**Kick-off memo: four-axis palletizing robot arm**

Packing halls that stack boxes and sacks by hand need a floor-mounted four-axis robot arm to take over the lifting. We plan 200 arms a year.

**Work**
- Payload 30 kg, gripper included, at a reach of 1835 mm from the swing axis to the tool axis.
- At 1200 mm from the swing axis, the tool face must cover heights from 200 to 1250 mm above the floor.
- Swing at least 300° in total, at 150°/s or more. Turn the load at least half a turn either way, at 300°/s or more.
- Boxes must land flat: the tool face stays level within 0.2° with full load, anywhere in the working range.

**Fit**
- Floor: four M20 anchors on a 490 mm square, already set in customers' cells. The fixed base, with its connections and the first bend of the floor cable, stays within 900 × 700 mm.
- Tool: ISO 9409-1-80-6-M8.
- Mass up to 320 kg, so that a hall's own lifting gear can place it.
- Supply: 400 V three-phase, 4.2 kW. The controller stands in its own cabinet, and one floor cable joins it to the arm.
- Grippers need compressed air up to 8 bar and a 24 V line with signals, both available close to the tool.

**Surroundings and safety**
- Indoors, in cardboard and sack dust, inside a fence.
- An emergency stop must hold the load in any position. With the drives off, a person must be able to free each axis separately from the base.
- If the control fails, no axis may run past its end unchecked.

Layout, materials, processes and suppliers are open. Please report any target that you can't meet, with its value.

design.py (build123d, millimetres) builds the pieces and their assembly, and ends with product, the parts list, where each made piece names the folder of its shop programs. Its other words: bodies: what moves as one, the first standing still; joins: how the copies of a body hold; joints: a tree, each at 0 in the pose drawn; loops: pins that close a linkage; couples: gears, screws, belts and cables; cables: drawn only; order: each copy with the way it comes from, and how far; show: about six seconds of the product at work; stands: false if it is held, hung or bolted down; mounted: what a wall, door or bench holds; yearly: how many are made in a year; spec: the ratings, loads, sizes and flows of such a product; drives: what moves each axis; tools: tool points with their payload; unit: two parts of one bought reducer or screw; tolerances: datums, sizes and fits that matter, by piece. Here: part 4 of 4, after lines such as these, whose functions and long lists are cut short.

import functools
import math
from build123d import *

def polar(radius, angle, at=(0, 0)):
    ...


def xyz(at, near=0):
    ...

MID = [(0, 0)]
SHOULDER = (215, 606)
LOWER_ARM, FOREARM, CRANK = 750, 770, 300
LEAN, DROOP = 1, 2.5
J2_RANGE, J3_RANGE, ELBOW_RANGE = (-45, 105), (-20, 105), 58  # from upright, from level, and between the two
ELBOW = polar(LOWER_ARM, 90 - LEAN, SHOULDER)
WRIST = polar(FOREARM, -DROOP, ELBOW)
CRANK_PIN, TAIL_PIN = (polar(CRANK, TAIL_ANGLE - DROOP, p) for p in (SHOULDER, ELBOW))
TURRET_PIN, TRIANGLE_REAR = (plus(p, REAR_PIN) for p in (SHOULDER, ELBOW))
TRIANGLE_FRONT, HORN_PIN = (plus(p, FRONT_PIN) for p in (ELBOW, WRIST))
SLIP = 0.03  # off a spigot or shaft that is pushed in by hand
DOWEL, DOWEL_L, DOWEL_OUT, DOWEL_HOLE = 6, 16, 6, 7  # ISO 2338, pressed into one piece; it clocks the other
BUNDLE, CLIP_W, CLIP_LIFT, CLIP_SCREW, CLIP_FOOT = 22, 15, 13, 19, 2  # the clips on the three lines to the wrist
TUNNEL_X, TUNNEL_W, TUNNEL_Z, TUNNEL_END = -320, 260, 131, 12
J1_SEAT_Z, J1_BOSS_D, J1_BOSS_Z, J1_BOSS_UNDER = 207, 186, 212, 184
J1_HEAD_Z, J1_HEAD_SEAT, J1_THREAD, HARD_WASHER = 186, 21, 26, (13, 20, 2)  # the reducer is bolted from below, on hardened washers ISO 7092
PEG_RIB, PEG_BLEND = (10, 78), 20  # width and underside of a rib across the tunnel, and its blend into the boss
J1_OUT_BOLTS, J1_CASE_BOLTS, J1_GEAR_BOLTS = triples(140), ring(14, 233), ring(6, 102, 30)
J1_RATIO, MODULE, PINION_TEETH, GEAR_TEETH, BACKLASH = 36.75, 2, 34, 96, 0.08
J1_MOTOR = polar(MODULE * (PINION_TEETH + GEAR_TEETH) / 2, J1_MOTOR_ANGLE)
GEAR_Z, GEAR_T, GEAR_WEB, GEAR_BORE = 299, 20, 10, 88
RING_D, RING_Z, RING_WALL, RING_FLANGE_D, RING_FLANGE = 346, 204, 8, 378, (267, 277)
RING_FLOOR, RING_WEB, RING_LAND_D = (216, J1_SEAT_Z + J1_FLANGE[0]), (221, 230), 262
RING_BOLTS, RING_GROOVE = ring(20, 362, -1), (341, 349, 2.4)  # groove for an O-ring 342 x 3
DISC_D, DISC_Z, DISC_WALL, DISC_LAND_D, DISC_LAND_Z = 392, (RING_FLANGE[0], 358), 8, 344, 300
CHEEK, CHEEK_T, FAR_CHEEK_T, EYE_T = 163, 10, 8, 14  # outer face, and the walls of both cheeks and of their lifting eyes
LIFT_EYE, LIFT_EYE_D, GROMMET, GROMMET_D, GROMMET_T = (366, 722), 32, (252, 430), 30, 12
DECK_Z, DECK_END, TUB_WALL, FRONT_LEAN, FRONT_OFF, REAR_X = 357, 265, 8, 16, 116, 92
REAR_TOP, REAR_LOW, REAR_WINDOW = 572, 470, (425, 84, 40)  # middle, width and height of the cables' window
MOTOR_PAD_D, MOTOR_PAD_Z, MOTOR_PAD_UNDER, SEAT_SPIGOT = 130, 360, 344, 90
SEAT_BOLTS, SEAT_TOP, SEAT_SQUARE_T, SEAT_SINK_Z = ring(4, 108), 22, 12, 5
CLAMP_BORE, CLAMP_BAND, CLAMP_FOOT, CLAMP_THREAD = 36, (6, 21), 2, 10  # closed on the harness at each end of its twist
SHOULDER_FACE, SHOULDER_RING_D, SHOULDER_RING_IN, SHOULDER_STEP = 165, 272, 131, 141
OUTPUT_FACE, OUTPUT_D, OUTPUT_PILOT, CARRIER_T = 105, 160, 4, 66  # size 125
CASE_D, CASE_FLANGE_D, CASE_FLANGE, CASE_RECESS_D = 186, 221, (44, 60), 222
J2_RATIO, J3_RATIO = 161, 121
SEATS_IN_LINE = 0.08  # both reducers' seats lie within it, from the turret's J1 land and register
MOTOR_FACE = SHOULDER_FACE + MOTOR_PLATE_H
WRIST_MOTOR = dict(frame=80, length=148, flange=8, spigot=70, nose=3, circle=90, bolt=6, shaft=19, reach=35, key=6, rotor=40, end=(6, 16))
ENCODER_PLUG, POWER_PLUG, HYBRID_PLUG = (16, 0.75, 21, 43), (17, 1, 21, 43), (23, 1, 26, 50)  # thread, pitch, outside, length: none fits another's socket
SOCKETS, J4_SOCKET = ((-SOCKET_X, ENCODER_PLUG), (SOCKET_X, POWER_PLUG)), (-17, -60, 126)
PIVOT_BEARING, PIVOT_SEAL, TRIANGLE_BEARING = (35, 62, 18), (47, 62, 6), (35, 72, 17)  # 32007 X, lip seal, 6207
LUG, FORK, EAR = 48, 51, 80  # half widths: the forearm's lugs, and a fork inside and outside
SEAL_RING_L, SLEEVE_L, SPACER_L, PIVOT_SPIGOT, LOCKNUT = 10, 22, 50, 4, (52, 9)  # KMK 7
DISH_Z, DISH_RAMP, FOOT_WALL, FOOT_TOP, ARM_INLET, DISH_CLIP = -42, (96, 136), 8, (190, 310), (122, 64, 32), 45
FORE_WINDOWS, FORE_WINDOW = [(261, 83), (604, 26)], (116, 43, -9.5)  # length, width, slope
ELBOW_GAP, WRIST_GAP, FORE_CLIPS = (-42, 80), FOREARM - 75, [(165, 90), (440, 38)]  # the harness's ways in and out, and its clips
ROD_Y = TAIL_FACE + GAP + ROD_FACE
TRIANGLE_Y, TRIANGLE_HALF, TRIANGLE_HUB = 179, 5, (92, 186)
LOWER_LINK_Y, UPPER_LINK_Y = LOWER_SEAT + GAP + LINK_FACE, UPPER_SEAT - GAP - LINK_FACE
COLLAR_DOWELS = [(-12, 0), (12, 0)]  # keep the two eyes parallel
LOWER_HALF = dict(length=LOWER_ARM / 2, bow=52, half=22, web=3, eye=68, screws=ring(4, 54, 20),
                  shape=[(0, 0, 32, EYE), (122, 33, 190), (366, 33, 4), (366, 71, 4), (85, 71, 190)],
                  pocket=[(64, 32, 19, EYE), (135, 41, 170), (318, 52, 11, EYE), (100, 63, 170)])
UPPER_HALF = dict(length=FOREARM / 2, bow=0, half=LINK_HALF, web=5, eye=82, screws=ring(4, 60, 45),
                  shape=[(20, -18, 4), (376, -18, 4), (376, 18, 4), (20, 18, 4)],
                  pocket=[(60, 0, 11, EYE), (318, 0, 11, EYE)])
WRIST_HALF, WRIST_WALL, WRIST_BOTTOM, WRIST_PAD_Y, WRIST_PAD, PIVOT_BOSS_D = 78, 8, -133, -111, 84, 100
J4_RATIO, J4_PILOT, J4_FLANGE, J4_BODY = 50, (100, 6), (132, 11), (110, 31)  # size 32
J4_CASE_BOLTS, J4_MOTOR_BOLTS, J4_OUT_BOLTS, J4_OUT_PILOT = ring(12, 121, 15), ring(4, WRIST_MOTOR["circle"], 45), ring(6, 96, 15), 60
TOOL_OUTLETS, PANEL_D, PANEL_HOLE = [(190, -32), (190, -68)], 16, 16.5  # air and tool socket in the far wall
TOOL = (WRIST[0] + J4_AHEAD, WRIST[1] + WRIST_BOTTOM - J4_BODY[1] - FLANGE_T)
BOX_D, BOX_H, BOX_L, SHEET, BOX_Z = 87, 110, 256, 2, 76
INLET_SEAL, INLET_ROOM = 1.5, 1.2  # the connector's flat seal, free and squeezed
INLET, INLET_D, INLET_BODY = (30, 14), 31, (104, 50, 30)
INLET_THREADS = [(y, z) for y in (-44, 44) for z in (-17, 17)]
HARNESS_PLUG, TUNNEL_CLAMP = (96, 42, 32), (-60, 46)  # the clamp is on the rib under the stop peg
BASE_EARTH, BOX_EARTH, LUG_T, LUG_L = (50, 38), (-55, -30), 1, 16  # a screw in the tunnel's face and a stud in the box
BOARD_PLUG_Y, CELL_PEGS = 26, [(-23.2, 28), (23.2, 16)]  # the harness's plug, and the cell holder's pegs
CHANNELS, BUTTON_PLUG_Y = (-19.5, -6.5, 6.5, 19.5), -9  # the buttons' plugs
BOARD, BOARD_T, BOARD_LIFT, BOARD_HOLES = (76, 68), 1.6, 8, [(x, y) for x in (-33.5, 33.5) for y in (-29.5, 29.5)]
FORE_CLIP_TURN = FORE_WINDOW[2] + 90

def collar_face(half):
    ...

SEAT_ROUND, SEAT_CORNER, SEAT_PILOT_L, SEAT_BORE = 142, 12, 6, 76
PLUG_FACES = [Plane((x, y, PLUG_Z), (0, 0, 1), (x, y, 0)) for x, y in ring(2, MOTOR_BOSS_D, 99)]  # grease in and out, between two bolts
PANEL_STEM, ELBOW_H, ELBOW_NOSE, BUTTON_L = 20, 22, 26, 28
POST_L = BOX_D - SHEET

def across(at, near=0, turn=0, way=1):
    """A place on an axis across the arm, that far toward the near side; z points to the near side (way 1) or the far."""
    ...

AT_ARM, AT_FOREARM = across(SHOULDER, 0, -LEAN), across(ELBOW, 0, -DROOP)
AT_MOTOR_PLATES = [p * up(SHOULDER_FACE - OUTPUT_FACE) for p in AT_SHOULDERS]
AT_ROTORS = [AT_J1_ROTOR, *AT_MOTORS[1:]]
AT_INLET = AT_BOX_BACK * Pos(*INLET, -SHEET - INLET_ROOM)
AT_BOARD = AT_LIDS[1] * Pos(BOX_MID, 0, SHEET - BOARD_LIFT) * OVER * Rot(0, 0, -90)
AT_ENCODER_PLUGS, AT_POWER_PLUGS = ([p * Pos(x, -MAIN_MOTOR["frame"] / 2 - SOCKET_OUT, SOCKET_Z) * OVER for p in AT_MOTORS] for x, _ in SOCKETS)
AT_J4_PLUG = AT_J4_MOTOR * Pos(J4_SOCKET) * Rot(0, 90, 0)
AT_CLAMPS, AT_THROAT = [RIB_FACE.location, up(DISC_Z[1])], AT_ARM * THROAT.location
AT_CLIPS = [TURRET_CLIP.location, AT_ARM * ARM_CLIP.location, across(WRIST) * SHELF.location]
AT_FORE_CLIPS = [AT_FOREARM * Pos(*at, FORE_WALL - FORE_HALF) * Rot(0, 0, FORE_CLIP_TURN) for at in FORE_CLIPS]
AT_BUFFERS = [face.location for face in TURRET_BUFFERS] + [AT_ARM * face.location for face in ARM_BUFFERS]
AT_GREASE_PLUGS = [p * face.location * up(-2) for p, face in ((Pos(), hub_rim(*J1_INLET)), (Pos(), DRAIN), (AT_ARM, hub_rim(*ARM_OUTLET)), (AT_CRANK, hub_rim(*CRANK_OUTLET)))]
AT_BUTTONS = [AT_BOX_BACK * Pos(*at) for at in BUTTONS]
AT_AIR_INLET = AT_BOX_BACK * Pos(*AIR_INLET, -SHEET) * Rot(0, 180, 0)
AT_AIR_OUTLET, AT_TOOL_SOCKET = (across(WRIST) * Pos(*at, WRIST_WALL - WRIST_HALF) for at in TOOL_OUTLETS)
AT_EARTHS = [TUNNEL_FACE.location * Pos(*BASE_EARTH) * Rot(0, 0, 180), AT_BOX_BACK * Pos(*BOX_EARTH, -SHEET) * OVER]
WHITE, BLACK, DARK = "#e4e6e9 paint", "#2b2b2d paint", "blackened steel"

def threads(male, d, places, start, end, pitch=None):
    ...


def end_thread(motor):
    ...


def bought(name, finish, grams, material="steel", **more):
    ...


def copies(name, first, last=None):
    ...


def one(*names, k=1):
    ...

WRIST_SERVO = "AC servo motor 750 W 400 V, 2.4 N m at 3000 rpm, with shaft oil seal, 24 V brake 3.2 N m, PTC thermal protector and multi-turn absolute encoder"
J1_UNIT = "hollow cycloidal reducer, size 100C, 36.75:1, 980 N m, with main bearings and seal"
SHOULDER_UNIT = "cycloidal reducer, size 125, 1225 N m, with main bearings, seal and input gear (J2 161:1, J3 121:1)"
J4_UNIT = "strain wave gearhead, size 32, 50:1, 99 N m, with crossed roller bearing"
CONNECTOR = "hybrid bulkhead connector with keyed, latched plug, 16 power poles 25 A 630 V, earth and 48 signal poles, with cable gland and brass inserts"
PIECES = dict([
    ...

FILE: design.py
    ("J4 motor case", bought(WRIST_SERVO, BLACK, 800, "aluminium", threads=[{"male": True, "d": HYBRID_PLUG[0], "pitch": HYBRID_PLUG[1], "from": list(J4_SOCKET), "to": [J4_SOCKET[0] + 10, *J4_SOCKET[1:]]}])),
    ("J4 motor stator", bought(WRIST_SERVO, "copper", 1000)), ("J4 motor rotor", bought(WRIST_SERVO, "steel", 650, threads=end_thread(WRIST_MOTOR))),
    ("J4 motor brake", bought(WRIST_SERVO, "zinc steel", 250)), ("J4 motor encoder", bought(WRIST_SERVO, "green plastic", 50, "PBT-GF30")),
    ("J1 reducer case", bought(J1_UNIT, DARK, 7500)), ("J1 reducer output", bought(J1_UNIT, "steel", 10500, threads=threads(False, 12, J1_OUT_BOLTS, 0, J1_THREAD))),
    ("J1 reducer input", bought(J1_UNIT, "steel", 1500, threads=threads(False, 6, J1_GEAR_BOLTS, GEAR_Z - J1_SEAT_Z, GEAR_Z - J1_SEAT_Z - 10))),
    ("Shoulder reducer case", bought(SHOULDER_UNIT, DARK, 4900)), ("Shoulder reducer output", bought(SHOULDER_UNIT, "steel", 8600)), ("Shoulder input gear", bought(SHOULDER_UNIT, "steel", 400)),
    ("J4 gearhead case", bought(J4_UNIT, "#9c9ea1 paint", 1200)), ("J4 wave generator", bought(J4_UNIT, "steel", 500)),
    ("J4 gearhead output", bought(J4_UNIT, "#9c9ea1 paint", 1500, threads=threads(False, 6, J4_OUT_BOLTS, J4_BODY[1], J4_BODY[1] - 12))),
    ("Gear bearing inner", bought("ball bearing 6816", "steel", 60)), ("Gear bearing outer", bought("ball bearing 6816", "steel", 90)),
    ("Triangle bearing inner", bought("ball bearing 6207-2RS", "steel", 90)), ("Triangle bearing outer", bought("ball bearing 6207-2RS", "steel", 200)),
    ("Pivot cone", bought("taper roller bearing 32007 X", "steel", 150)), ("Pivot cup", bought("taper roller bearing 32007 X", "steel", 75)),
    *((f"{use} bearing {part}", {"bought": f"BEARING {number}"}) for use, number in (("Link", 6004), ("Rod", 6205)) for part in ("inner", "outer")),
    ("Locknut", bought("bearing nut KMK 7 with locking insert, M35 x 1.5", "steel", 65, threads=threads(False, 35, MID, 0, LOCKNUT[1], 1.5))),
    ("Tube seal", bought("radial shaft seal 65 x 85 x 10, NBR", "black rubber", 35, "rubber NBR")),
    ("Pivot seal", bought("radial shaft seal 47 x 62 x 6, NBR", "black rubber", 14, "rubber NBR")),
    ("Retainer seal", bought("radial shaft seal 42 x 55 x 7, NBR", "black rubber", 13, "rubber NBR")),
    ("Hardened washer", bought("washer ISO 7092 12, 13 x 20 x 2, hardened to 300 HV", "zinc steel", 2.8)),
    *((f"{use} O-ring", {"bought": f"ORING {size}"}) for use, size in (
        ("Tube", "66x2.5"), ("J1 output", "26x2"), ("J1 case", "194x3"), ("Neck", "342x3"), ("Seat", "120x2.5"), ("Motor", "130x2.5"), ("Case", "181x3"), ("Output", "148x3"),
        ("J4 case", "103x2"), ("J4 motor", "73x1.5"))),
    ("Pivot shim", bought("shim ring DIN 988 50 x 62 x 0.5", "steel", 4)),
    ("Motor key", bought("parallel key DIN 6885 A 8 x 7 x 40", "steel", 17)), ("J4 key", bought("parallel key DIN 6885 A 6 x 6 x 20", "steel", 5)),
    *((name, bought(text, "nickel", grams, "brass", threads=threads(False, d, MID, 0, 11, pitch))) for name, text, grams, (d, pitch, *_) in (
        ("Motor plug", "keyed power plug M17, 3 poles and earth 20 A 630 V, 5 poles for the brake, cable 9 to 12.5", 50, POWER_PLUG),
        ("Encoder plug", "keyed signal plug M16, 12 poles 60 V, cable 6 to 11", 45, ENCODER_PLUG),
        ("J4 plug", "keyed hybrid plug M23, 3 poles and earth 630 V, 4 for brake and PTC, 6 for the encoder, cable 11 to 16", 110, HYBRID_PLUG))),
    ("Harness plug", bought(CONNECTOR, "black plastic", 140, "PBT-GF30 V0")),
    ("Base connector", bought(CONNECTOR, "black plastic", 260, "PBT-GF30 V0", threads=threads(False, 4, INLET_THREADS, 0, -10))),
    ("Connector seal", bought("flat flange seal for the hybrid bulkhead connector, NBR 1.5", "black rubber", 8, "rubber NBR")),
    ("Box post", bought("hexagon spacer M5 x 85, male and female", "zinc steel", 36, threads=threads(True, 5, MID, 0, -10) + threads(False, 5, MID, POST_L, POST_L - 12))),
    ("Buffer", bought("polyurethane stop buffer 40 x 20, 95 Shore A, with M8 stud", "black rubber", 45, "TPU", threads=threads(True, 8, MID, 0, -12))),
    ("Peg sleeve", bought("polyurethane tube 34 x 44, 90 Shore A, 47 long", "#e4e6e9 plastic", 33, "TPU")),
    ("Blanking plug", bought("blind grommet for a hole of 32 in a wall of 6", "#e4e6e9 plastic", 5, "rubber NBR")),
    ("Release sign", bought("engraved plate 70 x 30 x 1, self-adhesive: PROP OR HANG THE ARM BEFORE YOU FREE J2 OR J3", "#f2c230 paint", 6, "aluminium")),
    ("Release button", bought("momentary push button 16, sunk in a guard ring, 24 V 3 A, IP65", "stainless steel", 20, "stainless steel 304", threads=threads(True, PANEL_D, MID, 0, -14, 1.5))),
    *((name, bought(text, "nickel", 45, "brass", threads=threads(True, PANEL_D, MID, 0, -PANEL_STEM, 1.5))) for name, text in (
        ("Air bulkhead", "push-in bulkhead elbow for 8 mm hose, 10 bar"), ("Tool socket", "angled panel socket M12, 8 poles 24 V 2 A"))),
    ("Grommet", bought("split cable grommet 20 x 30 x 12", "black rubber", 6, "rubber NBR")),
    ("Harness clamp", bought("rubber-lined worm clamp 32 to 40 on an angle foot", "zinc steel", 50)),
    ("Throat clamp", bought("rubber-lined worm clamp 18 to 25 on an angle foot", "zinc steel", 35)),
    ("Cable clip", bought("rubber-lined P-clip 22 x 15, DIN 3016", "zinc steel", 14)),
    ("Forearm clip", bought("rubber-lined P-clip 22 x 15 with captive nut M5", "zinc steel", 16, threads=threads(False, 5, [(CLIP_SCREW, 0)], 0, CLIP_FOOT + 4))),
    ("Dowel", {"bought": f"ISO2338 {DOWEL}x{DOWEL_L}"}), ("Diamond pin", bought("diamond locating pin, hardened and ground, head 6 x 6, press-fit shank 5 x 9", "steel", 2)),
    ("Earth lug", bought("ring terminal M5 for 4 mm2, with toothed face", "tin", 2, "copper")),
    ("Earth stud", {"bought": "STUD M5x10"}),
    ("Board standoff", {"bought": f"STANDOFF M3x{BOARD_LIFT}"}),
    # cap screws are class 12.9 with zinc flake; screws on shafts, pins, gears, stops, clamps, reducers and motors get medium thread lock, and all plugs and the screws of box and board thread sealant
    # the collars' nuts are class 12, and are tightened to 11 N m with medium thread lock
    *((name, {"bought": size, "finish": "zinc steel"}) for name, size in {
        "J1 output bolt": "ISO4762 M12x45", "Generator screw": "ISO10642 M6x20", "Forearm clip screw": "ISO7380 M5x12", "Panel nut": "ISO4035 M16x1.5", "Grease plug": "ISO4026 M10x10",
        "Stop screw": "ISO4026 M5x20", "Peg screw": "ISO4762 M8x25", "Lid screw": "ISO7380 M4x10", "Box screw": "ISO7380 M5x10", "Board screw": "ISO4762 M3x6",
        "Earth screw": "ISO7380 M5x10", "Earth nut": "ISO4032 M5", "Clamp screw": "ISO7380 M5x10", "Crank bolt": "ISO4762 M12x80",
        "Output bolt": "ISO4762 M12x90", "J1 case bolt": "ISO4762 M10x35", "Gear screw": "ISO4762 M6x20", "Ring bolt": "ISO4762 M8x25",
        "Turret grease plug": "ISO4026 M10x10", "Ring plug": "ISO4026 M10x10", "Shoulder grease plug": "ISO4026 M6x6", "Seat bolt, thread lock": "ISO4762 M8x20", "Motor bolt": "ISO4762 M8x25",
        "Pinion screw": "ISO10642 M8x50", "Input gear screw": "ISO4762 M8x50", "Case bolt": "ISO4762 M8x35", "Plate bolt": "ISO4762 M8x30",
        "Pivot screw": "ISO4762 M4x16", "Triangle cap screw": "ISO4762 M4x16", "End plate screw": "ISO4762 M4x16", "Rod pin screw": "ISO10642 M8x25",
        "Rod cap screw": "ISO4762 M4x16", "Collar bolt": "ISO4762 M6x35", "Collar nut": "ISO4032 M6", "Link pin screw": "ISO10642 M8x60",
        "Link cap screw": "ISO4762 M4x16", "Gearhead screw": "ISO4762 M5x20", "J4 motor screw": "ISO4762 M6x20", "Flange screw": "ISO4762 M6x20"}.items()),
])

MOTOR_FIXED, J4_FIXED = ("Motor case", "Motor stator", "Motor brake", "Motor encoder"), ("J4 motor case", "J4 motor stator", "J4 motor brake", "J4 motor encoder")
WASHERS = {"Link": "Link washer", "Rod": "End washer"}


def pin_side(use, k):
    """What stays with the piece that carries pivot k of the links or the rod."""
    return [f"{use} pin-{k}", f"{use} pin screw-{k}", *copies(f"{use} bearing inner", 2 * k - 1, 2 * k), f"{WASHERS[use]}-{k}",
            *([f"End plate-{k}", *copies("End plate screw", 6 * k - 5, 6 * k)] if use == "Rod" else [])]


def ear_side(k):
    return [*one("Pivot seal", "Pivot cup", "Pivot shim", k=k), *copies("Pivot screw", 8 * k - 7, 8 * k), f"Pivot cap-{k - 1}" if k > 1 else "Bearing retainer-1"]


BODIES = {
    "base": ["Base-1"],
    "turret": [*one("Turret", "Neck ring", "Neck O-ring", "J1 reducer case", "J1 case O-ring", "Gear bearing outer", "Tube seal", "Stop pin", "Motor seat", "Seat O-ring", "Stop screw", "Cable clip"),
               *one("Harness clamp", "Diamond pin", "Grease plug", k=2), *copies("Clamp screw", 3, 4), "Clamp screw-7", *copies("Buffer", 1, 7), *copies("Encoder plug", 1, 3),
               *copies("J1 case bolt", 1, 14), *copies("Ring bolt", 1, 20), *copies("Seat bolt, thread lock", 1, 4), *copies("Motor bolt", 1, 12), *copies("Motor plug", 1, 3),
               *(c for name in (*MOTOR_FIXED, "Motor O-ring") for c in copies(name, 1, 3)), *copies("Case bolt", 1, 32), *copies("Plate bolt", 1, 40), *copies("Shoulder grease plug", 1, 4),
               *(c for name in ("Turret grease plug", "Ring plug", "Grommet", "Shoulder reducer case", "Case O-ring", "Motor plate") for c in copies(name, 1, 2)), *pin_side("Link", 1)],
    "centre gear": [*one("Centre gear", "J1 reducer input", "Gear bearing inner"), *copies("Gear screw", 1, 6)],
    "J1 rotor": one("Motor rotor", "Motor key", "J1 pinion", "Pinion washer", "Pinion screw"),
    "J2 rotor": [*one("Motor rotor", "Motor key", k=2), *one("Shoulder input gear", "Input gear screw")],
    "J3 rotor": [*one("Motor rotor", "Motor key", k=3), *one("Shoulder input gear", "Input gear screw", k=2)],
    "lower arm": [*one("Lower arm", "Shoulder reducer output", "Output O-ring"), *copies("Output bolt", 1, 9), *ear_side(1), *ear_side(2), *one("Retainer seal", "Throat clamp"),
                  *one("Diamond pin", "Grease plug", k=3), *copies("Buffer", 8, 9), "Cable clip-2", *copies("Clamp screw", 5, 6), "Clamp screw-8"],
    "crank": ["Crank-1", *one("Shoulder reducer output", "Output O-ring", k=2), *copies("Crank bolt", 1, 9), *one("Diamond pin", "Grease plug", k=4), *pin_side("Rod", 1)],
    "forearm": [*one("Forearm", "Elbow shaft", "Wrist shaft", "Shaft sleeve", "Inner spacer"), *copies("Seal ring", 1, 4), *copies("Pivot cone", 1, 4), *copies("Locknut", 1, 2),
                *copies("Triangle bearing inner", 1, 2), *copies("Forearm clip", 1, 2), *copies("Forearm clip screw", 1, 2), *pin_side("Rod", 2)],
    "push rod": ["Push rod-1", *copies("Rod bearing outer", 1, 4), *copies("Rod cap", 1, 2), *copies("Rod cap screw", 1, 12)],
    "triangle": [*one("Triangle", "Bearing spacer", "Triangle cap"), *copies("Triangle bearing outer", 1, 2), *copies("Triangle cap screw", 1, 6), *pin_side("Link", 2), *pin_side("Link", 3)],
    "lower link": [*one("Lower link foot", "Lower link head"), *copies("Link bearing outer", 1, 4), *copies("Lower link cap", 1, 2), *copies("Link cap screw", 1, 8),
                   *copies("Collar bolt", 1, 2), *copies("Collar nut", 1, 2), *copies("Dowel", 1, 2)],
    "upper link": [*copies("Upper link half", 1, 2), *copies("Link bearing outer", 5, 8), *copies("Upper link cap", 1, 2), *copies("Link cap screw", 9, 16),
                   *copies("Collar bolt", 3, 4), *copies("Collar nut", 3, 4), *copies("Dowel", 3, 4)],
    "wrist": [*one("Wrist housing", "J4 gearhead case", *J4_FIXED, "J4 plug", "J4 case O-ring", "J4 motor O-ring", "Tool socket"), "Air bulkhead-2", *copies("Panel nut", 6, 7),
              "Cable clip-3", "Clamp screw-9", *copies("Gearhead screw", 1, 12), *copies("J4 motor screw", 1, 4), *ear_side(3), *ear_side(4), *pin_side("Link", 4)],
    "J4 rotor": one("J4 motor rotor", "J4 key", "J4 wave generator", "Generator washer", "Generator screw"),
    "flange": [*one("Tool flange", "J4 gearhead output"), *copies("Flange screw", 1, 6), "Diamond pin-5"],
}

UP, DOWN, NEAR, FAR, BACK, AHEAD = [0, 0, 1], [0, 0, -1], [0, -1, 0], [0, 1, 0], [-1, 0, 0], [1, 0, 0]


def hinge(name, on, moves, at, axis=FAR, **more):
    return {"name": name, "type": "hinge", "on": on, "moves": moves, "at": at, "axis": axis, **more}


def put(names, way, travel):
    return {"put": names, "from": way, "travel": travel}


def first(*names):
    return {"put": list(names)}


def bring(name, *moves):
    return {"put": [name], "path": list(moves)}


def group(name, *steps):
    return {"group": name, "steps": list(steps)}


def bearing(use, k, way, travel=60):
    return put([f"{use} bearing inner-{k}", f"{use} bearing outer-{k}"], way, travel)


def close_eye(use, k, way, cap):
    """Bearings, washer, screw and cap of pivot k."""
    count = 4 if use == "Link" else 6
    return [bearing(use, 2 * k - 1, way, 40), bearing(use, 2 * k, way, 30), put([f"{WASHERS[use]}-{k}"], way, 15),
            put([f"{use} pin screw-{k}"], way, 65 if use == "Link" else 30), put([cap], way, 15), put(copies(f"{use} cap screw", count * (k - 1) + 1, count * k), way, 25)]


def fill_fork(k, way):
    """The far shim waits until the locknut is tight."""
    return [put([f"Seal ring-{k}"], way, 40), put(one("Pivot cone", "Pivot cup", k=k), way, 30), *[put([f"Pivot shim-{k}"], way, 15)] * (way == NEAR)]


def close_fork(k, way):
    cap = put([ear_side(k)[-1]], way, 20) if k > 1 else put(["@retainer"], way, 125)
    return [*[put([f"Pivot shim-{k}"], way, 15)] * (way == FAR), cap, put(copies("Pivot screw", 8 * k - 7, 8 * k), way, 25)]


def pointing(place, way):
    return list((place * Pos(way)).position - place.position)


def set_in(name, places, first, last=None, travel=20):
    """Each of these copies goes in along its own axis."""
    return [put([f"{name}-{k}"], pointing(places[k - 1], UP), travel) for k in range(first, (last or first) + 1)]


def clip_in(k):
    """A forearm clip goes in through the window next to it."""
    x, y = polar(-6, FORE_CLIP_TURN, FORE_WINDOWS[k - 1])
    return [bring(f"Forearm clip-{k}", pointing(AT_FOREARM, (x - FORE_CLIPS[k - 1][0], y - FORE_CLIPS[k - 1][1], 10)), [0, 80, 0]), put([f"Forearm clip screw-{k}"], FAR, 20)]


def motor_group(k, way, *gear):
    return group(f"motor {k}", first(*one(*MOTOR_FIXED, "Motor rotor", k=k)), put([f"Motor O-ring-{k}"], way, 70),
                 put([f"Motor key-{k}"], pointing(AT_ROTORS[k - 1], AHEAD), 20), *gear)


def shoulder(k, out, into, link, bolts):
    """Reducer, link, motor plate and motor of one cheek."""
    return [group(f"reducer {k}", first(*one("Shoulder reducer case", "Shoulder reducer output", k=k)), put([f"Case O-ring-{k}"], out, 20), put([f"Output O-ring-{k}"], into, 10)),
            put([f"@reducer {k}"], out, 90), put(copies("Case bolt", 16 * k - 15, 16 * k), out, 45),
            link, put(bolts, out, 110),
            put([f"Motor plate-{k}"], out, 40), put(copies("Plate bolt", 20 * k - 19, 20 * k), out, 40),
            motor_group(k + 1, into, put([f"Shoulder input gear-{k}"], into, 60), put([f"Input gear screw-{k}"], into, 60)),
            put([f"@motor {k + 1}"], out, 120), put(copies("Motor bolt", 4 * k + 1, 4 * k + 4), out, 260), put(one("Motor plug", "Encoder plug", k=k + 1), into, 20),
            *(put([f"Shoulder grease plug-{2 * k - 1 + j}"], pointing(AT_MOTOR_PLATES[k - 1], face.z_dir), 45) for j, face in enumerate(PLUG_FACES))]


def along(angle):
    return xyz(polar(1, angle))


OFF_DOWEL = DOWEL_OUT + 0.5
ORDER = [
    first("Base-1"), put(["Stop peg-1"], UP, 70), put(["Peg screw-1"], DOWN, 40), put(["Peg sleeve-1"], UP, 55), put(["Blanking plug-1"], UP, 15), *set_in("Grease plug", AT_GREASE_PLUGS, 1),
    group("tube", first("Cable tube-1"), put(["Tube O-ring-1"], UP, 160)), put(["@tube"], UP, 40), put(copies("J1 output O-ring", 1, 3), UP, 20),
    group("J1 drive", first(*one("J1 reducer case", "J1 reducer output", "J1 reducer input")), put(["J1 case O-ring-1"], DOWN, 40), put(["Neck ring-1"], DOWN, 80),
          put(copies("J1 case bolt", 1, 14), UP, 70), put(copies("Ring plug", 1, 2), UP, 100), *set_in("Grease plug", AT_GREASE_PLUGS, 2), put(["Neck O-ring-1"], UP, 20),
          put(["Diamond pin-1"], DOWN, 20), put(["Diamond pin-2"], UP, 20), put(["Centre gear-1"], UP, 70), put(copies("Gear screw", 1, 6), UP, 40)),
    # the ring's bolts are tightened on the bench, where a straight driver reaches them; the reducer's then from under the base
    group("turret", first("Turret-1"), put(["Tube seal-1"], DOWN, 90), bearing("Gear", 1, DOWN, 80), put(["@J1 drive"], DOWN, 100), put(copies("Ring bolt", 1, 20), DOWN, 100),
          put(["Stop pin-1"], DOWN, 85), put(["Stop screw-1"], AHEAD, 40), put(copies("Turret grease plug", 1, 2), UP, 20), *set_in("Buffer", AT_BUFFERS, 1, 7),
          put(["Grommet-1"], NEAR, 25), put(["Grommet-2"], FAR, 25), put(["Cable clip-1"], UP, 30), put(["Clamp screw-7"], UP, 30)),
    put(["@turret"], UP, 200), put(copies("Hardened washer", 1, 9), DOWN, 20), put(copies("J1 output bolt", 1, 9), DOWN, 60),
    put(["Harness clamp-2"], UP, 30), put(copies("Clamp screw", 3, 4), UP, 30),
    group("crank", first("Crank-1"), put(["Diamond pin-4"], FAR, 15), *set_in("Grease plug", AT_GREASE_PLUGS, 4)),
    *shoulder(2, FAR, NEAR, bring("@crank", [0, -OFF_DOWEL, 0], [-200, 0, 300]), copies("Crank bolt", 1, 9)),
    group("lower arm", first("Lower arm-1"), put(["Diamond pin-3"], NEAR, 15), *set_in("Grease plug", AT_GREASE_PLUGS, 3), *set_in("Buffer", AT_BUFFERS, 8), *set_in("Buffer", AT_BUFFERS, 9, travel=60),
          put(["Cable clip-2"], FAR, 40), put(["Clamp screw-8"], FAR, 40), put(["Throat clamp-1"], along(90 - LEAN), 170), put(copies("Clamp screw", 5, 6), along(90 - LEAN), 170)),
    *shoulder(1, NEAR, FAR, bring("@lower arm", [0, OFF_DOWEL, 0], [0, 0, 300]), copies("Output bolt", 1, 9)),
    put(["Rod pin-1"], NEAR, 50), put(["End plate-1"], FAR, 15), put(copies("End plate screw", 1, 6), FAR, 25),
    put(["Push rod-1"], NEAR, 45), *close_eye("Rod", 1, NEAR, "Rod cap-1"),
    group("motor seat", first("Motor seat-1"), put(["Seat O-ring-1"], DOWN, 15)), put(["@motor seat"], UP, 30), put(copies("Seat bolt, thread lock", 1, 4), UP, 45),
    motor_group(1, DOWN, put(["J1 pinion-1"], DOWN, 60), put(["Pinion washer-1"], DOWN, 15), put(["Pinion screw-1"], DOWN, 60)),
    bring("@motor 1", [0, 0, 98], [-200, 0, 0]), put(copies("Motor bolt", 1, 4), UP, 270), put(one("Motor plug", "Encoder plug"), DOWN, 20),
    group("forearm", first("Forearm-1"), *clip_in(1), *clip_in(2)),
    put(["Pivot seal-1"], NEAR, 40), put(["Pivot seal-2"], FAR, 40), put(["@forearm"], UP, 200),
    *fill_fork(1, NEAR), *fill_fork(2, FAR), put(["Elbow shaft-1"], FAR, 285),
    group("retainer", first("Bearing retainer-1"), put(["Retainer seal-1"], FAR, 20)), *close_fork(1, NEAR), put(["Shaft sleeve-1"], NEAR, 125),
    put(["Rod pin-2"], FAR, 90), put(["End plate-2"], NEAR, 15), put(copies("End plate screw", 7, 12), NEAR, 25), *close_eye("Rod", 2, FAR, "Rod cap-2"),
    group("J4 motor", first(*one(*J4_FIXED, "J4 motor rotor")), put(["J4 key-1"], AHEAD, 20)),
    group("gearhead", first(*one("J4 gearhead case", "J4 gearhead output")), put(["Diamond pin-5"], DOWN, 15)),
    group("wrist", first("Wrist housing-1"), put(["Pivot seal-3"], NEAR, 40), put(["Pivot seal-4"], FAR, 40),
          *(bring(name, [0, -30, 0], [0, 0, 300]) for name in ("Tool socket-1", "Air bulkhead-2")), put(copies("Panel nut", 6, 7), FAR, 20),
          put(["Cable clip-3"], UP, 60), put(["Clamp screw-9"], UP, 60),
          put(["J4 motor O-ring-1"], UP, 350), put(["@J4 motor"], UP, 350), put(copies("J4 motor screw", 1, 4), UP, 170),
          put(["J4 wave generator-1"], DOWN, 40), put(["Generator washer-1"], DOWN, 15), put(["Generator screw-1"], DOWN, 25),
          put(["J4 case O-ring-1"], DOWN, 30), put(["@gearhead"], DOWN, 50), put(copies("Gearhead screw", 1, 12), DOWN, 45),
          put(["Tool flange-1"], DOWN, 20), put(copies("Flange screw", 1, 6), DOWN, 50), put(["J4 plug-1"], BACK, 15)),
    put(["@wrist"], AHEAD, 150), *fill_fork(3, NEAR), *fill_fork(4, FAR), put(["Wrist shaft-1"], FAR, 180), put(["Locknut-2"], NEAR, 20), *close_fork(3, NEAR), *close_fork(4, FAR),
    put(["Link pin-4"], NEAR, 20),
    group("upper link", first("Upper link half-1"), put(copies("Dowel", 3, 4), along(-DROOP), 15), put(["Upper link half-2"], along(-DROOP), 20),
          put(copies("Collar bolt", 3, 4), along(180 - DROOP), 45), put(copies("Collar nut", 3, 4), along(-DROOP), 15)),
    group("triangle", first("Triangle-1"), bearing("Triangle", 1, NEAR, 100), put(["Inner spacer-1"], NEAR, 80), put(["Bearing spacer-1"], NEAR, 80), bearing("Triangle", 2, NEAR),
          put(["Link pin-3"], FAR, 20), put(["@upper link"], FAR, 40), *close_eye("Link", 3, FAR, "Upper link cap-1")),
    put(["@triangle"], NEAR, 125), put(["Locknut-1"], NEAR, 20), *close_fork(2, FAR), put(["Triangle cap-1"], NEAR, 20), put(copies("Triangle cap screw", 1, 6), NEAR, 25),
    *close_eye("Link", 4, NEAR, "Upper link cap-2"), put(copies("Link pin", 1, 2), NEAR, 20),
    group("lower link", first("Lower link foot-1"), put(copies("Dowel", 1, 2), along(90 - LEAN), 15), put(["Lower link head-1"], along(90 - LEAN), 20),
          put(copies("Collar bolt", 1, 2), along(90 - LEAN), 45), put(copies("Collar nut", 1, 2), along(270 - LEAN), 15)),
    put(["@lower link"], NEAR, 45), *close_eye("Link", 1, NEAR, "Lower link cap-1"), *close_eye("Link", 2, NEAR, "Lower link cap-2"),
    bring("Harness clamp-1", [-10, 0, 0], [0, 0, -130]), put(copies("Clamp screw", 1, 2), BACK, 120),
    put(["Earth lug-1"], BACK, 15), put(["Earth screw-1"], BACK, 20), put(copies("Box post", 1, 4), BACK, 20),
    group("box", first("Connector box-1"), put(["Box frame-1"], NEAR, 15), put(["Box frame-2"], FAR, 15),
          put(["Earth stud-1"], BACK, 15), put(["Earth lug-2"], AHEAD, 15), put(["Earth nut-1"], AHEAD, 15),
          put(copies("Release button", 1, 4), BACK, 35), put(copies("Panel nut", 1, 4), AHEAD, 100), put(["Air bulkhead-1"], AHEAD, 110), put(["Panel nut-5"], BACK, 25),
          put(["Connector seal-1"], AHEAD, 100), put(["Base connector-1"], AHEAD, 110), put(copies("Lid screw", 9, 12), BACK, 20), put(["Harness plug-1"], AHEAD, 60),
          put(["Tunnel gasket-1"], AHEAD, 15), put(["Release sign-1"], BACK, 15)),
    put(["@box"], BACK, 100), put(copies("Box screw", 1, 4), BACK, 20), put(["Lid gasket-1"], NEAR, 15), put(["Lid gasket-2"], FAR, 15),
    group("service lid", first("Service lid-1"), put(copies("Board standoff", 1, 4), FAR, 15), put(["Battery board-1"], NEAR, 15), put(copies("Board screw", 1, 4), NEAR, 15)),
    put(["@service lid"], FAR, 40), put(copies("Lid screw", 5, 8), FAR, 15), put(["Box lid-1"], NEAR, 15), put(copies("Lid screw", 1, 4), NEAR, 15),
]

INLET_FACE, INLET_AT = TUNNEL_X - POST_L + INLET_ROOM + INLET_BODY[2] + HARNESS_PLUG[2], (-INLET[0], BOX_Z + INLET[1])


def cable(d, finish, *stretches):
    """Each stretch is a body, then the cable's places on it, each with its heading."""
    return {"d": d, "finish": finish, "through": [[body, list(at), list(Vector(way).normalized())] for body, *stops in stretches for at, way in stops]}


def on(place, at, way):
    return (place * Pos(at)).position, pointing(place, way)


def riser(x, y, *start):
    """From the harness's plug through the tunnel's clamp and up to that place in the J1 tube; between the two clamps the harness twists"""
    start = start or [((INLET_FACE, INLET_AT[0] + y, INLET_AT[1] - x), AHEAD)]
    return "base", *start, *(on(AT_CLAMPS[0], (-y, -x, z), DOWN) for z in (CLAMP_BAND[1], -PEG_RIB[0])), ((-95, y - 10, TUNNEL_CLAMP[1] - x), (4, 1, 0)), ((x, y, 165), UP)


def plug_end(place, plug):
    return on(place, (0, 0, plug[3]), DOWN)


def lug_end(k):
    return on(AT_EARTHS[k - 1], (LUG_L, 0, 3), BACK)


def elbow_end(place, way):
    return on(place, (-ELBOW_NOSE, 0, ELBOW_H / 2), way)


def shoulder_cable(d, finish, in_tube, side, in_window, in_grommet, *end):
    """Through the turret's rear wall, out through a cheek's grommet and up to the motor; side is the sign of y."""
    x, z, y, high = GROMMET[0] + in_grommet, GROMMET[1], side * in_window[0], REAR_WINDOW[0] + in_window[1]
    return cable(d, finish, riser(*in_tube),
                 ("turret", ((*in_tube, CLAMP_TOP - 8), UP), ((REAR_X - 22, y, high), (8, side, 0)), ((x - 75, y + side * 22, high), (3, side, 0)),
                  ((x, side * (CHEEK - 22), z), (0, side, 0)), ((x, side * (CHEEK + 6), z), (0, side, 0)), *end))


# The slack, as places and headings in the forearm. 290 is laid across the elbow, whose grips open to 258; 427 across the wrist, where it folds
# into a wave inside the forearm. No bend is under three diameters of the J4 cable at any angle
ELBOW_LOOP = [((33, -19, 8), (2, 9.5, 2.4)), ((34, 36, 16), (0, 10, 0)), ((48, 86, 3), (6, 7, -4)), ((95, 105, -18), (9.5, -0.4, -3))]
WRIST_LOOP = [((527, 11, -26), (9.4, -3.5, 0.4)), ((598, 0, -15), (9.5, 1, 3)), ((664, 23, 8), (9, 4, 2)), ((735, 42, 15), AHEAD), ((806, 25, 10), (9, -3, -3))]


def wrist_line(d, finish, in_tube, in_bundle, start, *end):
    """One of the three lines that run to the wrist in a sleeve, clamped on both sides of every joint, with slack between"""
    def bundled(*stops):
        normals = [Vector(way).cross(Vector(FAR)).normalized() for _, way in stops]
        return [(Vector(at) + normal.cross(Vector(way)).normalized() * in_bundle[0] + normal * in_bundle[1], way) for (at, way), normal in zip(stops, normals)]

    def clipped(place, way):
        return [on(place, (0, way * y, CLIP_LIFT), (0, way, 0)) for y in (-CLIP_W / 2, CLIP_W / 2)]

    return cable(d, finish, riser(*in_tube, *start),
                 ("turret", ((*in_tube, CLAMP_TOP + 16), UP), *bundled(((30, 42, 468), (6, 3.5, 4.5)), *clipped(AT_CLIPS[0], -1))),
                 ("lower arm", *bundled(on(AT_ARM, (-12, -50, DISH_Z - CLIP_LIFT - 4), (0.5, 1, 0)), *clipped(AT_CLIPS[1], -1), on(AT_ARM, (0, 150, DISH_Z - 10), (0, 8, 1)),
                                        on(AT_ARM, (7, 380, -20), (0.7, 10, 1)), on(AT_THROAT, (0, 0, -20), UP), on(AT_THROAT, (0, 0, CLAMP_BAND[1]), UP))),
                 ("forearm", *bundled(*(on(AT_FOREARM, *stop) for stop in ELBOW_LOOP), *clipped(AT_FORE_CLIPS[0], -1), on(AT_FOREARM, (290, 59, -20), (10, -2, 0)),
                                      *clipped(AT_FORE_CLIPS[1], -1), *(on(AT_FOREARM, *stop) for stop in WRIST_LOOP))),
                 ("wrist", *bundled(*clipped(AT_CLIPS[2], 1)), *end))


def button_lead(k):
    """Its loop in the tunnel lets the service lid come off with the board plugged in."""
    (start, way), (x, y, z) = on(AT_BUTTONS[k], (0, 0, -BUTTON_L), DOWN), (AT_BOARD * Pos(CHANNELS[k], -BUTTON_PLUG_Y, BOARD_PLUG_H)).position
    out, turn = min(start.Z, BOX_Z + 22), TUNNEL_X + 45 + 8 * k
    return cable(3.5, HARNESS, ("base", (start, way), ((TUNNEL_X, start.Y, out), AHEAD), ((turn - 24, start.Y, out), AHEAD), ((turn, (start.Y + LEADS_Y) / 2, (out + z) / 2), (0, LEADS_Y - start.Y, z - out)),
                                ((turn - 24, LEADS_Y, z), BACK), ((x + y - LEADS_Y, LEADS_Y, z), BACK), ((x, y, z), FAR)))


HARNESS, ENCODER, EARTH, HOSE = "black rubber", "#e08a2c plastic", "#9ac31c plastic", "black plastic"
CLAMP_TOP, BOARD_PLUG_H, LEADS_Y = DISC_Z[1] + CLAMP_BAND[1], 11, 94
POWER_ENDS, ENCODER_ENDS = [plug_end(p, POWER_PLUG) for p in AT_POWER_PLUGS], [plug_end(p, ENCODER_PLUG) for p in AT_ENCODER_PLUGS]
CABLES = [
    cable(17, HARNESS, ("base", on(AT_INLET, (0, 0, 20), UP), ((-501, -80, 74), (-4, -8, -3)), ((-503, -160, 38), (4, -8, -3.5)), ((-457, -215, 18), (8, -6, -1.5)))),
    cable(12, HARNESS, riser(-10, -7), ("turret", ((-10, -7, 405), UP), ((22, -80, 470), (1.5, -6, 0.3)), ((0, -144.5, 462), (-6.5, -7, -0.3)), ((-42, -172, 471), (-8, -3, 5)), POWER_ENDS[0])),
    cable(11, HARNESS, riser(0.5, -12.5), ("turret", ((0.5, -12.5, CLAMP_TOP), UP), ((28, -80, 434), (1, -6, 0.3)), ((0, -145, 431), (-7, -6.5, 0)), ((-62, -176, 437), (-8, -1, 2.5)), ENCODER_ENDS[0])),
    shoulder_cable(12, HARNESS, (10, -6.5), -1, (16, -2), 3.5, POWER_ENDS[1]),
    shoulder_cable(7, ENCODER, (3, 0), -1, (8, 13), -6, ((240, -232, 452), (-1, -6, 5)), ((224, -280, 503), (-5, -6, 3.5)), ENCODER_ENDS[1]),
    shoulder_cable(12, HARNESS, (10.5, 5.5), 1, (12, -2), -3.5, POWER_ENDS[2]), shoulder_cable(7, ENCODER, (5, 13.5), 1, (18, 13), 6, ENCODER_ENDS[2]),
    wrist_line(14, HARNESS, (-5, 9.5), (4, 0), [], plug_end(AT_J4_PLUG, HYBRID_PLUG)),
    wrist_line(8, HOSE, (-13.5, 3), (-7, 0), [elbow_end(AT_AIR_INLET, BACK), ((-352, -76, 52), (4, -1.5, 1.2)), ((-300, -74, 84), (4, 1.8, 0.8))],
               on(across(WRIST), (112, 2, -46), (6.5, -6, -4)), elbow_end(AT_AIR_OUTLET, AHEAD)),
    wrist_line(6, HARNESS, (-3.5, 0), (-3.5, -7.2), [], on(across(WRIST), (110, -4, -52), (4, -8, -3)), on(across(WRIST), (130, -52, -57), (5, -8, 0)), elbow_end(AT_TOOL_SOCKET, AHEAD)),
    # its loop in the tunnel lets the service lid come off with the board plugged in
    cable(7, HARNESS, ("base", ((INLET_FACE, 6, 98), AHEAD), ((-290, 12, 96), AHEAD), ((-242, 50, 86), FAR), ((-280, 88, BOX_Z), BACK), ((-316, 87, BOX_Z), BACK),
                       on(AT_BOARD, (0, -BOARD_PLUG_Y, BOARD_PLUG_H), DOWN))),
    *(button_lead(k) for k in range(4)),
    cable(4.5, EARTH, ("base", ((INLET_FACE, 2, 76), AHEAD), ((-327, 2, 58), (0, 0, -1)), ((-325, 12, 38), (0.1, 1, -0.8)), lug_end(1))),
    cable(4.5, EARTH, ("base", ((INLET_FACE, 12, 82), AHEAD), ((-326, 28, 72), (0, 1, -0.8)), ((-350, 38, 58), (-1, -0.4, -0.2)), ((-382, 22, 52), (-1, -0.3, -0.2)), lug_end(2))),
]
J1_GEARING = GEAR_TEETH / PINION_TEETH


def close_bores(d, places, position=0.02):
    return {"features": [{"at": list(at), "d": d, "size": "H7", "position": position} for at in places]}

# one jig reams the dowel holes of both halves of a link; the two ears of a fork are in line, and so are the turret's two seats, square to its land and register
TOLERANCES = {**{name: close_bores(DOWEL, [collar_face(half).from_local_coords((*at, -DOWEL_L / 4)) for at in COLLAR_DOWELS])
                 for name, half in (("Lower link foot", LOWER_HALF), ("Lower link head", LOWER_HALF), ("Upper link half", UPPER_HALF))},
              **{name: close_bores(PIVOT_BEARING[1], [(0, y, way * (FORK + EAR) / 2) for way in (1, -1)]) for name, y in (("Lower arm", LOWER_ARM), ("Wrist housing", 0))},
              "Turret": {"datums": [[*polar(RING_GROOVE[1] / 2, 0), RING_FLANGE[1]], [0, RING_FLANGE_D / 2, sum(RING_FLANGE) / 2]],
                         "features": close_bores(CASE_D, [xyz(SHOULDER, way * SHOULDER_STEP) for way in (1, -1)], SEATS_IN_LINE)["features"]
                         + [{"at": [*J1_MOTOR, (MOTOR_PAD_Z + MOTOR_PAD_UNDER) / 2], "d": SEAT_SPIGOT, "size": "H7"}]},
              "Motor seat": {"features": [{"at": [0, 0, -SEAT_PILOT_L / 2], "d": SEAT_SPIGOT - SLIP, "size": "js7"}]}}

product = {
    "name": "Four-axis palletizing robot arm",
    "yearly": 200,
    "pieces": PIECES,
    "bodies": BODIES,
    "joins": [["Peg sleeve-1", "Stop peg-1", "press"], ["Retainer seal-1", "Bearing retainer-1", "press"],
              *([f"Diamond pin-{k + 1}", host, "press"] for k, host in enumerate(one("J1 reducer output", "Neck ring", "Lower arm", "Crank", "J4 gearhead output"))),
              *([f"Dowel-{k + 1}", host, "press"] for k, host in enumerate(2 * ["Lower link foot-1"] + 2 * ["Upper link half-1"])),
              ["Cable tube-1", "Base-1", "press"], ["Tube seal-1", "Turret-1", "press"], ["Gear bearing outer-1", "Turret-1", "press"],
              *([f"Pivot seal-{k}", host, "press"] for k, host in ((1, "Lower arm-1"), (2, "Lower arm-1"), (3, "Wrist housing-1"), (4, "Wrist housing-1"))),
              *([c, "Service lid-1", "press"] for c in copies("Board standoff", 1, 4)), ["Earth stud-1", "Connector box-1", "press"],
              *([c, "Connector box-1", "weld"] for c in copies("Box frame", 1, 2)), ["Tunnel gasket-1", "Connector box-1", "glue"], ["Release sign-1", "Connector box-1", "glue"],
              *([f"{use} bearing inner-{k + 1}", f"{use} pin-{k // 2 + 1}", "press"] for use, count in (("Link", 8), ("Rod", 4)) for k in range(count))],
    "joints": [hinge("J1", "base", "turret", [0, 0, RING_FLOOR[1]], UP, range=[-170, 170]),
               hinge("J2", "turret", "lower arm", xyz(SHOULDER, OUTPUT_FACE), range=[end - LEAN for end in J2_RANGE], after={"J3": 27.5}),
               hinge("J3", "turret", "crank", xyz(SHOULDER, -OUTPUT_FACE), range=[end - DROOP for end in J3_RANGE], after={"J2": 39}),
               # elbow, wrist pitch and the pins don't turn all round: the three loops set their angles
               hinge("elbow", "lower arm", "forearm", xyz(ELBOW)),
               hinge("wrist pitch", "forearm", "wrist", xyz(WRIST)),
               hinge("J4", "wrist", "flange", xyz(TOOL), UP, range=[-360, 360]),
               hinge("rod foot", "crank", "push rod", xyz(CRANK_PIN, -ROD_Y)),
               hinge("triangle pivot", "forearm", "triangle", xyz(ELBOW, TRIANGLE_Y)),
               hinge("lower link foot", "turret", "lower link", xyz(TURRET_PIN, LOWER_LINK_Y)),
               hinge("upper link root", "triangle", "upper link", xyz(TRIANGLE_FRONT, UPPER_LINK_Y)),
               hinge("centre gear", "turret", "centre gear", [0, 0, GEAR_Z], UP),
               hinge("J1 rotor", "turret", "J1 rotor", [*J1_MOTOR, MOTOR_PAD_Z + SEAT_TOP], UP),
               hinge("J2 rotor", "turret", "J2 rotor", xyz(SHOULDER, MOTOR_FACE)),
               hinge("J3 rotor", "turret", "J3 rotor", xyz(SHOULDER, -MOTOR_FACE)),
               hinge("J4 rotor", "wrist", "J4 rotor", [TOOL[0], 0, WRIST[1] + WRIST_PAD_Y], UP)],
    "loops": [{"between": ["push rod", "forearm"], "at": xyz(TAIL_PIN, -ROD_Y), "axis": FAR},
              {"between": ["lower link", "triangle"], "at": xyz(TRIANGLE_REAR, LOWER_LINK_Y), "axis": FAR},
              {"between": ["upper link", "wrist"], "at": xyz(HORN_PIN, UPPER_LINK_Y), "axis": FAR}],
    "couples": [{"follows": "centre gear", "drive": "J1", "ratio": -J1_RATIO, "between": ["J1 reducer input-1", "J1 reducer output-1"], "unit": True},
                {"follows": "J1 rotor", "drive": "centre gear", "ratio": -J1_GEARING, "between": ["J1 pinion-1", "Centre gear-1"]},
                {"follows": "J2 rotor", "drive": "J2", "ratio": J2_RATIO, "between": ["Shoulder input gear-1", "Shoulder reducer output-1"], "unit": True},
                {"follows": "J3 rotor", "drive": "J3", "ratio": J3_RATIO, "between": ["Shoulder input gear-2", "Shoulder reducer output-2"], "unit": True},
                {"follows": "J4 rotor", "drive": "J4", "ratio": -J4_RATIO, "between": ["J4 wave generator-1", "J4 gearhead output-1"], "unit": True}],
    # motor torque x ratio x 0.8 (strain wave 0.75); the peak is three times that, or what the reducer allows
    # at top speed the motors turn at 2980, 4620, 4280 and 2920 rpm; above 3000 their torque falls off
    "drives": [{"joint": "J1", "by": ["Motor stator-1", "Motor rotor-1"], "rated": 660, "peak": 1980, "speed": 172, "brake": True},
               {"joint": "J2", "by": ["Motor stator-2", "Motor rotor-2"], "rated": 1030, "peak": 3060, "speed": 172, "brake": True},
               {"joint": "J3", "by": ["Motor stator-3", "Motor rotor-3"], "rated": 770, "peak": 2310, "speed": 212, "brake": True},
               {"joint": "J4", "by": ["J4 motor stator-1", "J4 motor rotor-1"], "rated": 90, "peak": 270, "speed": 350, "brake": True}],
    "tools": [{"on": "Tool flange-1", "at": xyz(TOOL), "payload_kg": 30}],
    # The controller's cabinet, with the mains breaker and the fence's gate switch, is left out; the floor cable brings its rails to the base connector.
    #   400 V three-phase, from four servo drives: J1, J2 and J3 6.5 A each (peak 19.5), J4 1.6 A (peak 4.8)
    #   earth: base and box each have a wire from the connector's earth pole, and each motor a core in its power cable
    #   24 V brakes, one switched output a motor: 0.9 A each, J4 0.4 A; the battery board clamps each coil at 42 V, so that it closes in 30 ms
    #   24 V for release: four guarded buttons on the connector box each open one brake while held, behind a 5 A fuse on the board
    #   24 V tool supply, 2 A, and six signals, from the controller to the socket on the wrist; air to 10 bar from the box to the outlet beside it
    #   5 V encoders, 0.15 A each from its drive, which also reads the motor's PTC; 3.6 V from the board's lithium cell keeps their turns while it is off
    #   stop buttons on cabinet and pendant cut the drives' torque on two channels, and the brakes fall in
    # Cables in order: floor; J1 power with brake, J1 encoder; the same two for J2, and for J3; J4 power, brake and encoder in one; air; tool;
    # battery board; four buttons; both earths
    "cables": CABLES,
    "order": ORDER,
    "tolerances": TOLERANCES,
    "show": [{"move": {"J2": 35, "J3": 40}, "seconds": 1},
             {"move": {"J2": 5, "J3": 5}, "seconds": 0.8},
             {"move": {"J1": -120, "J2": -15, "J3": -5, "J4": 180}, "seconds": 1.3},
             {"move": {"J2": 62, "J3": 48}, "seconds": 1.1},
             {"move": {"J2": 0, "J3": 0}, "seconds": 0.9},
             {"move": {"J1": 0, "J4": 0}, "seconds": 1.2}],
    # anchored inside a fence, with no guard of its own over crank and links
    "stands": False,
    "mounted": ["Base-1"],
    "spec": {"grams": 273000, "volts": 400, "watts": 4200, "mates": [["Tool flange-1", "PCD 80"], ["Base-1", "holes 490"]]},
}
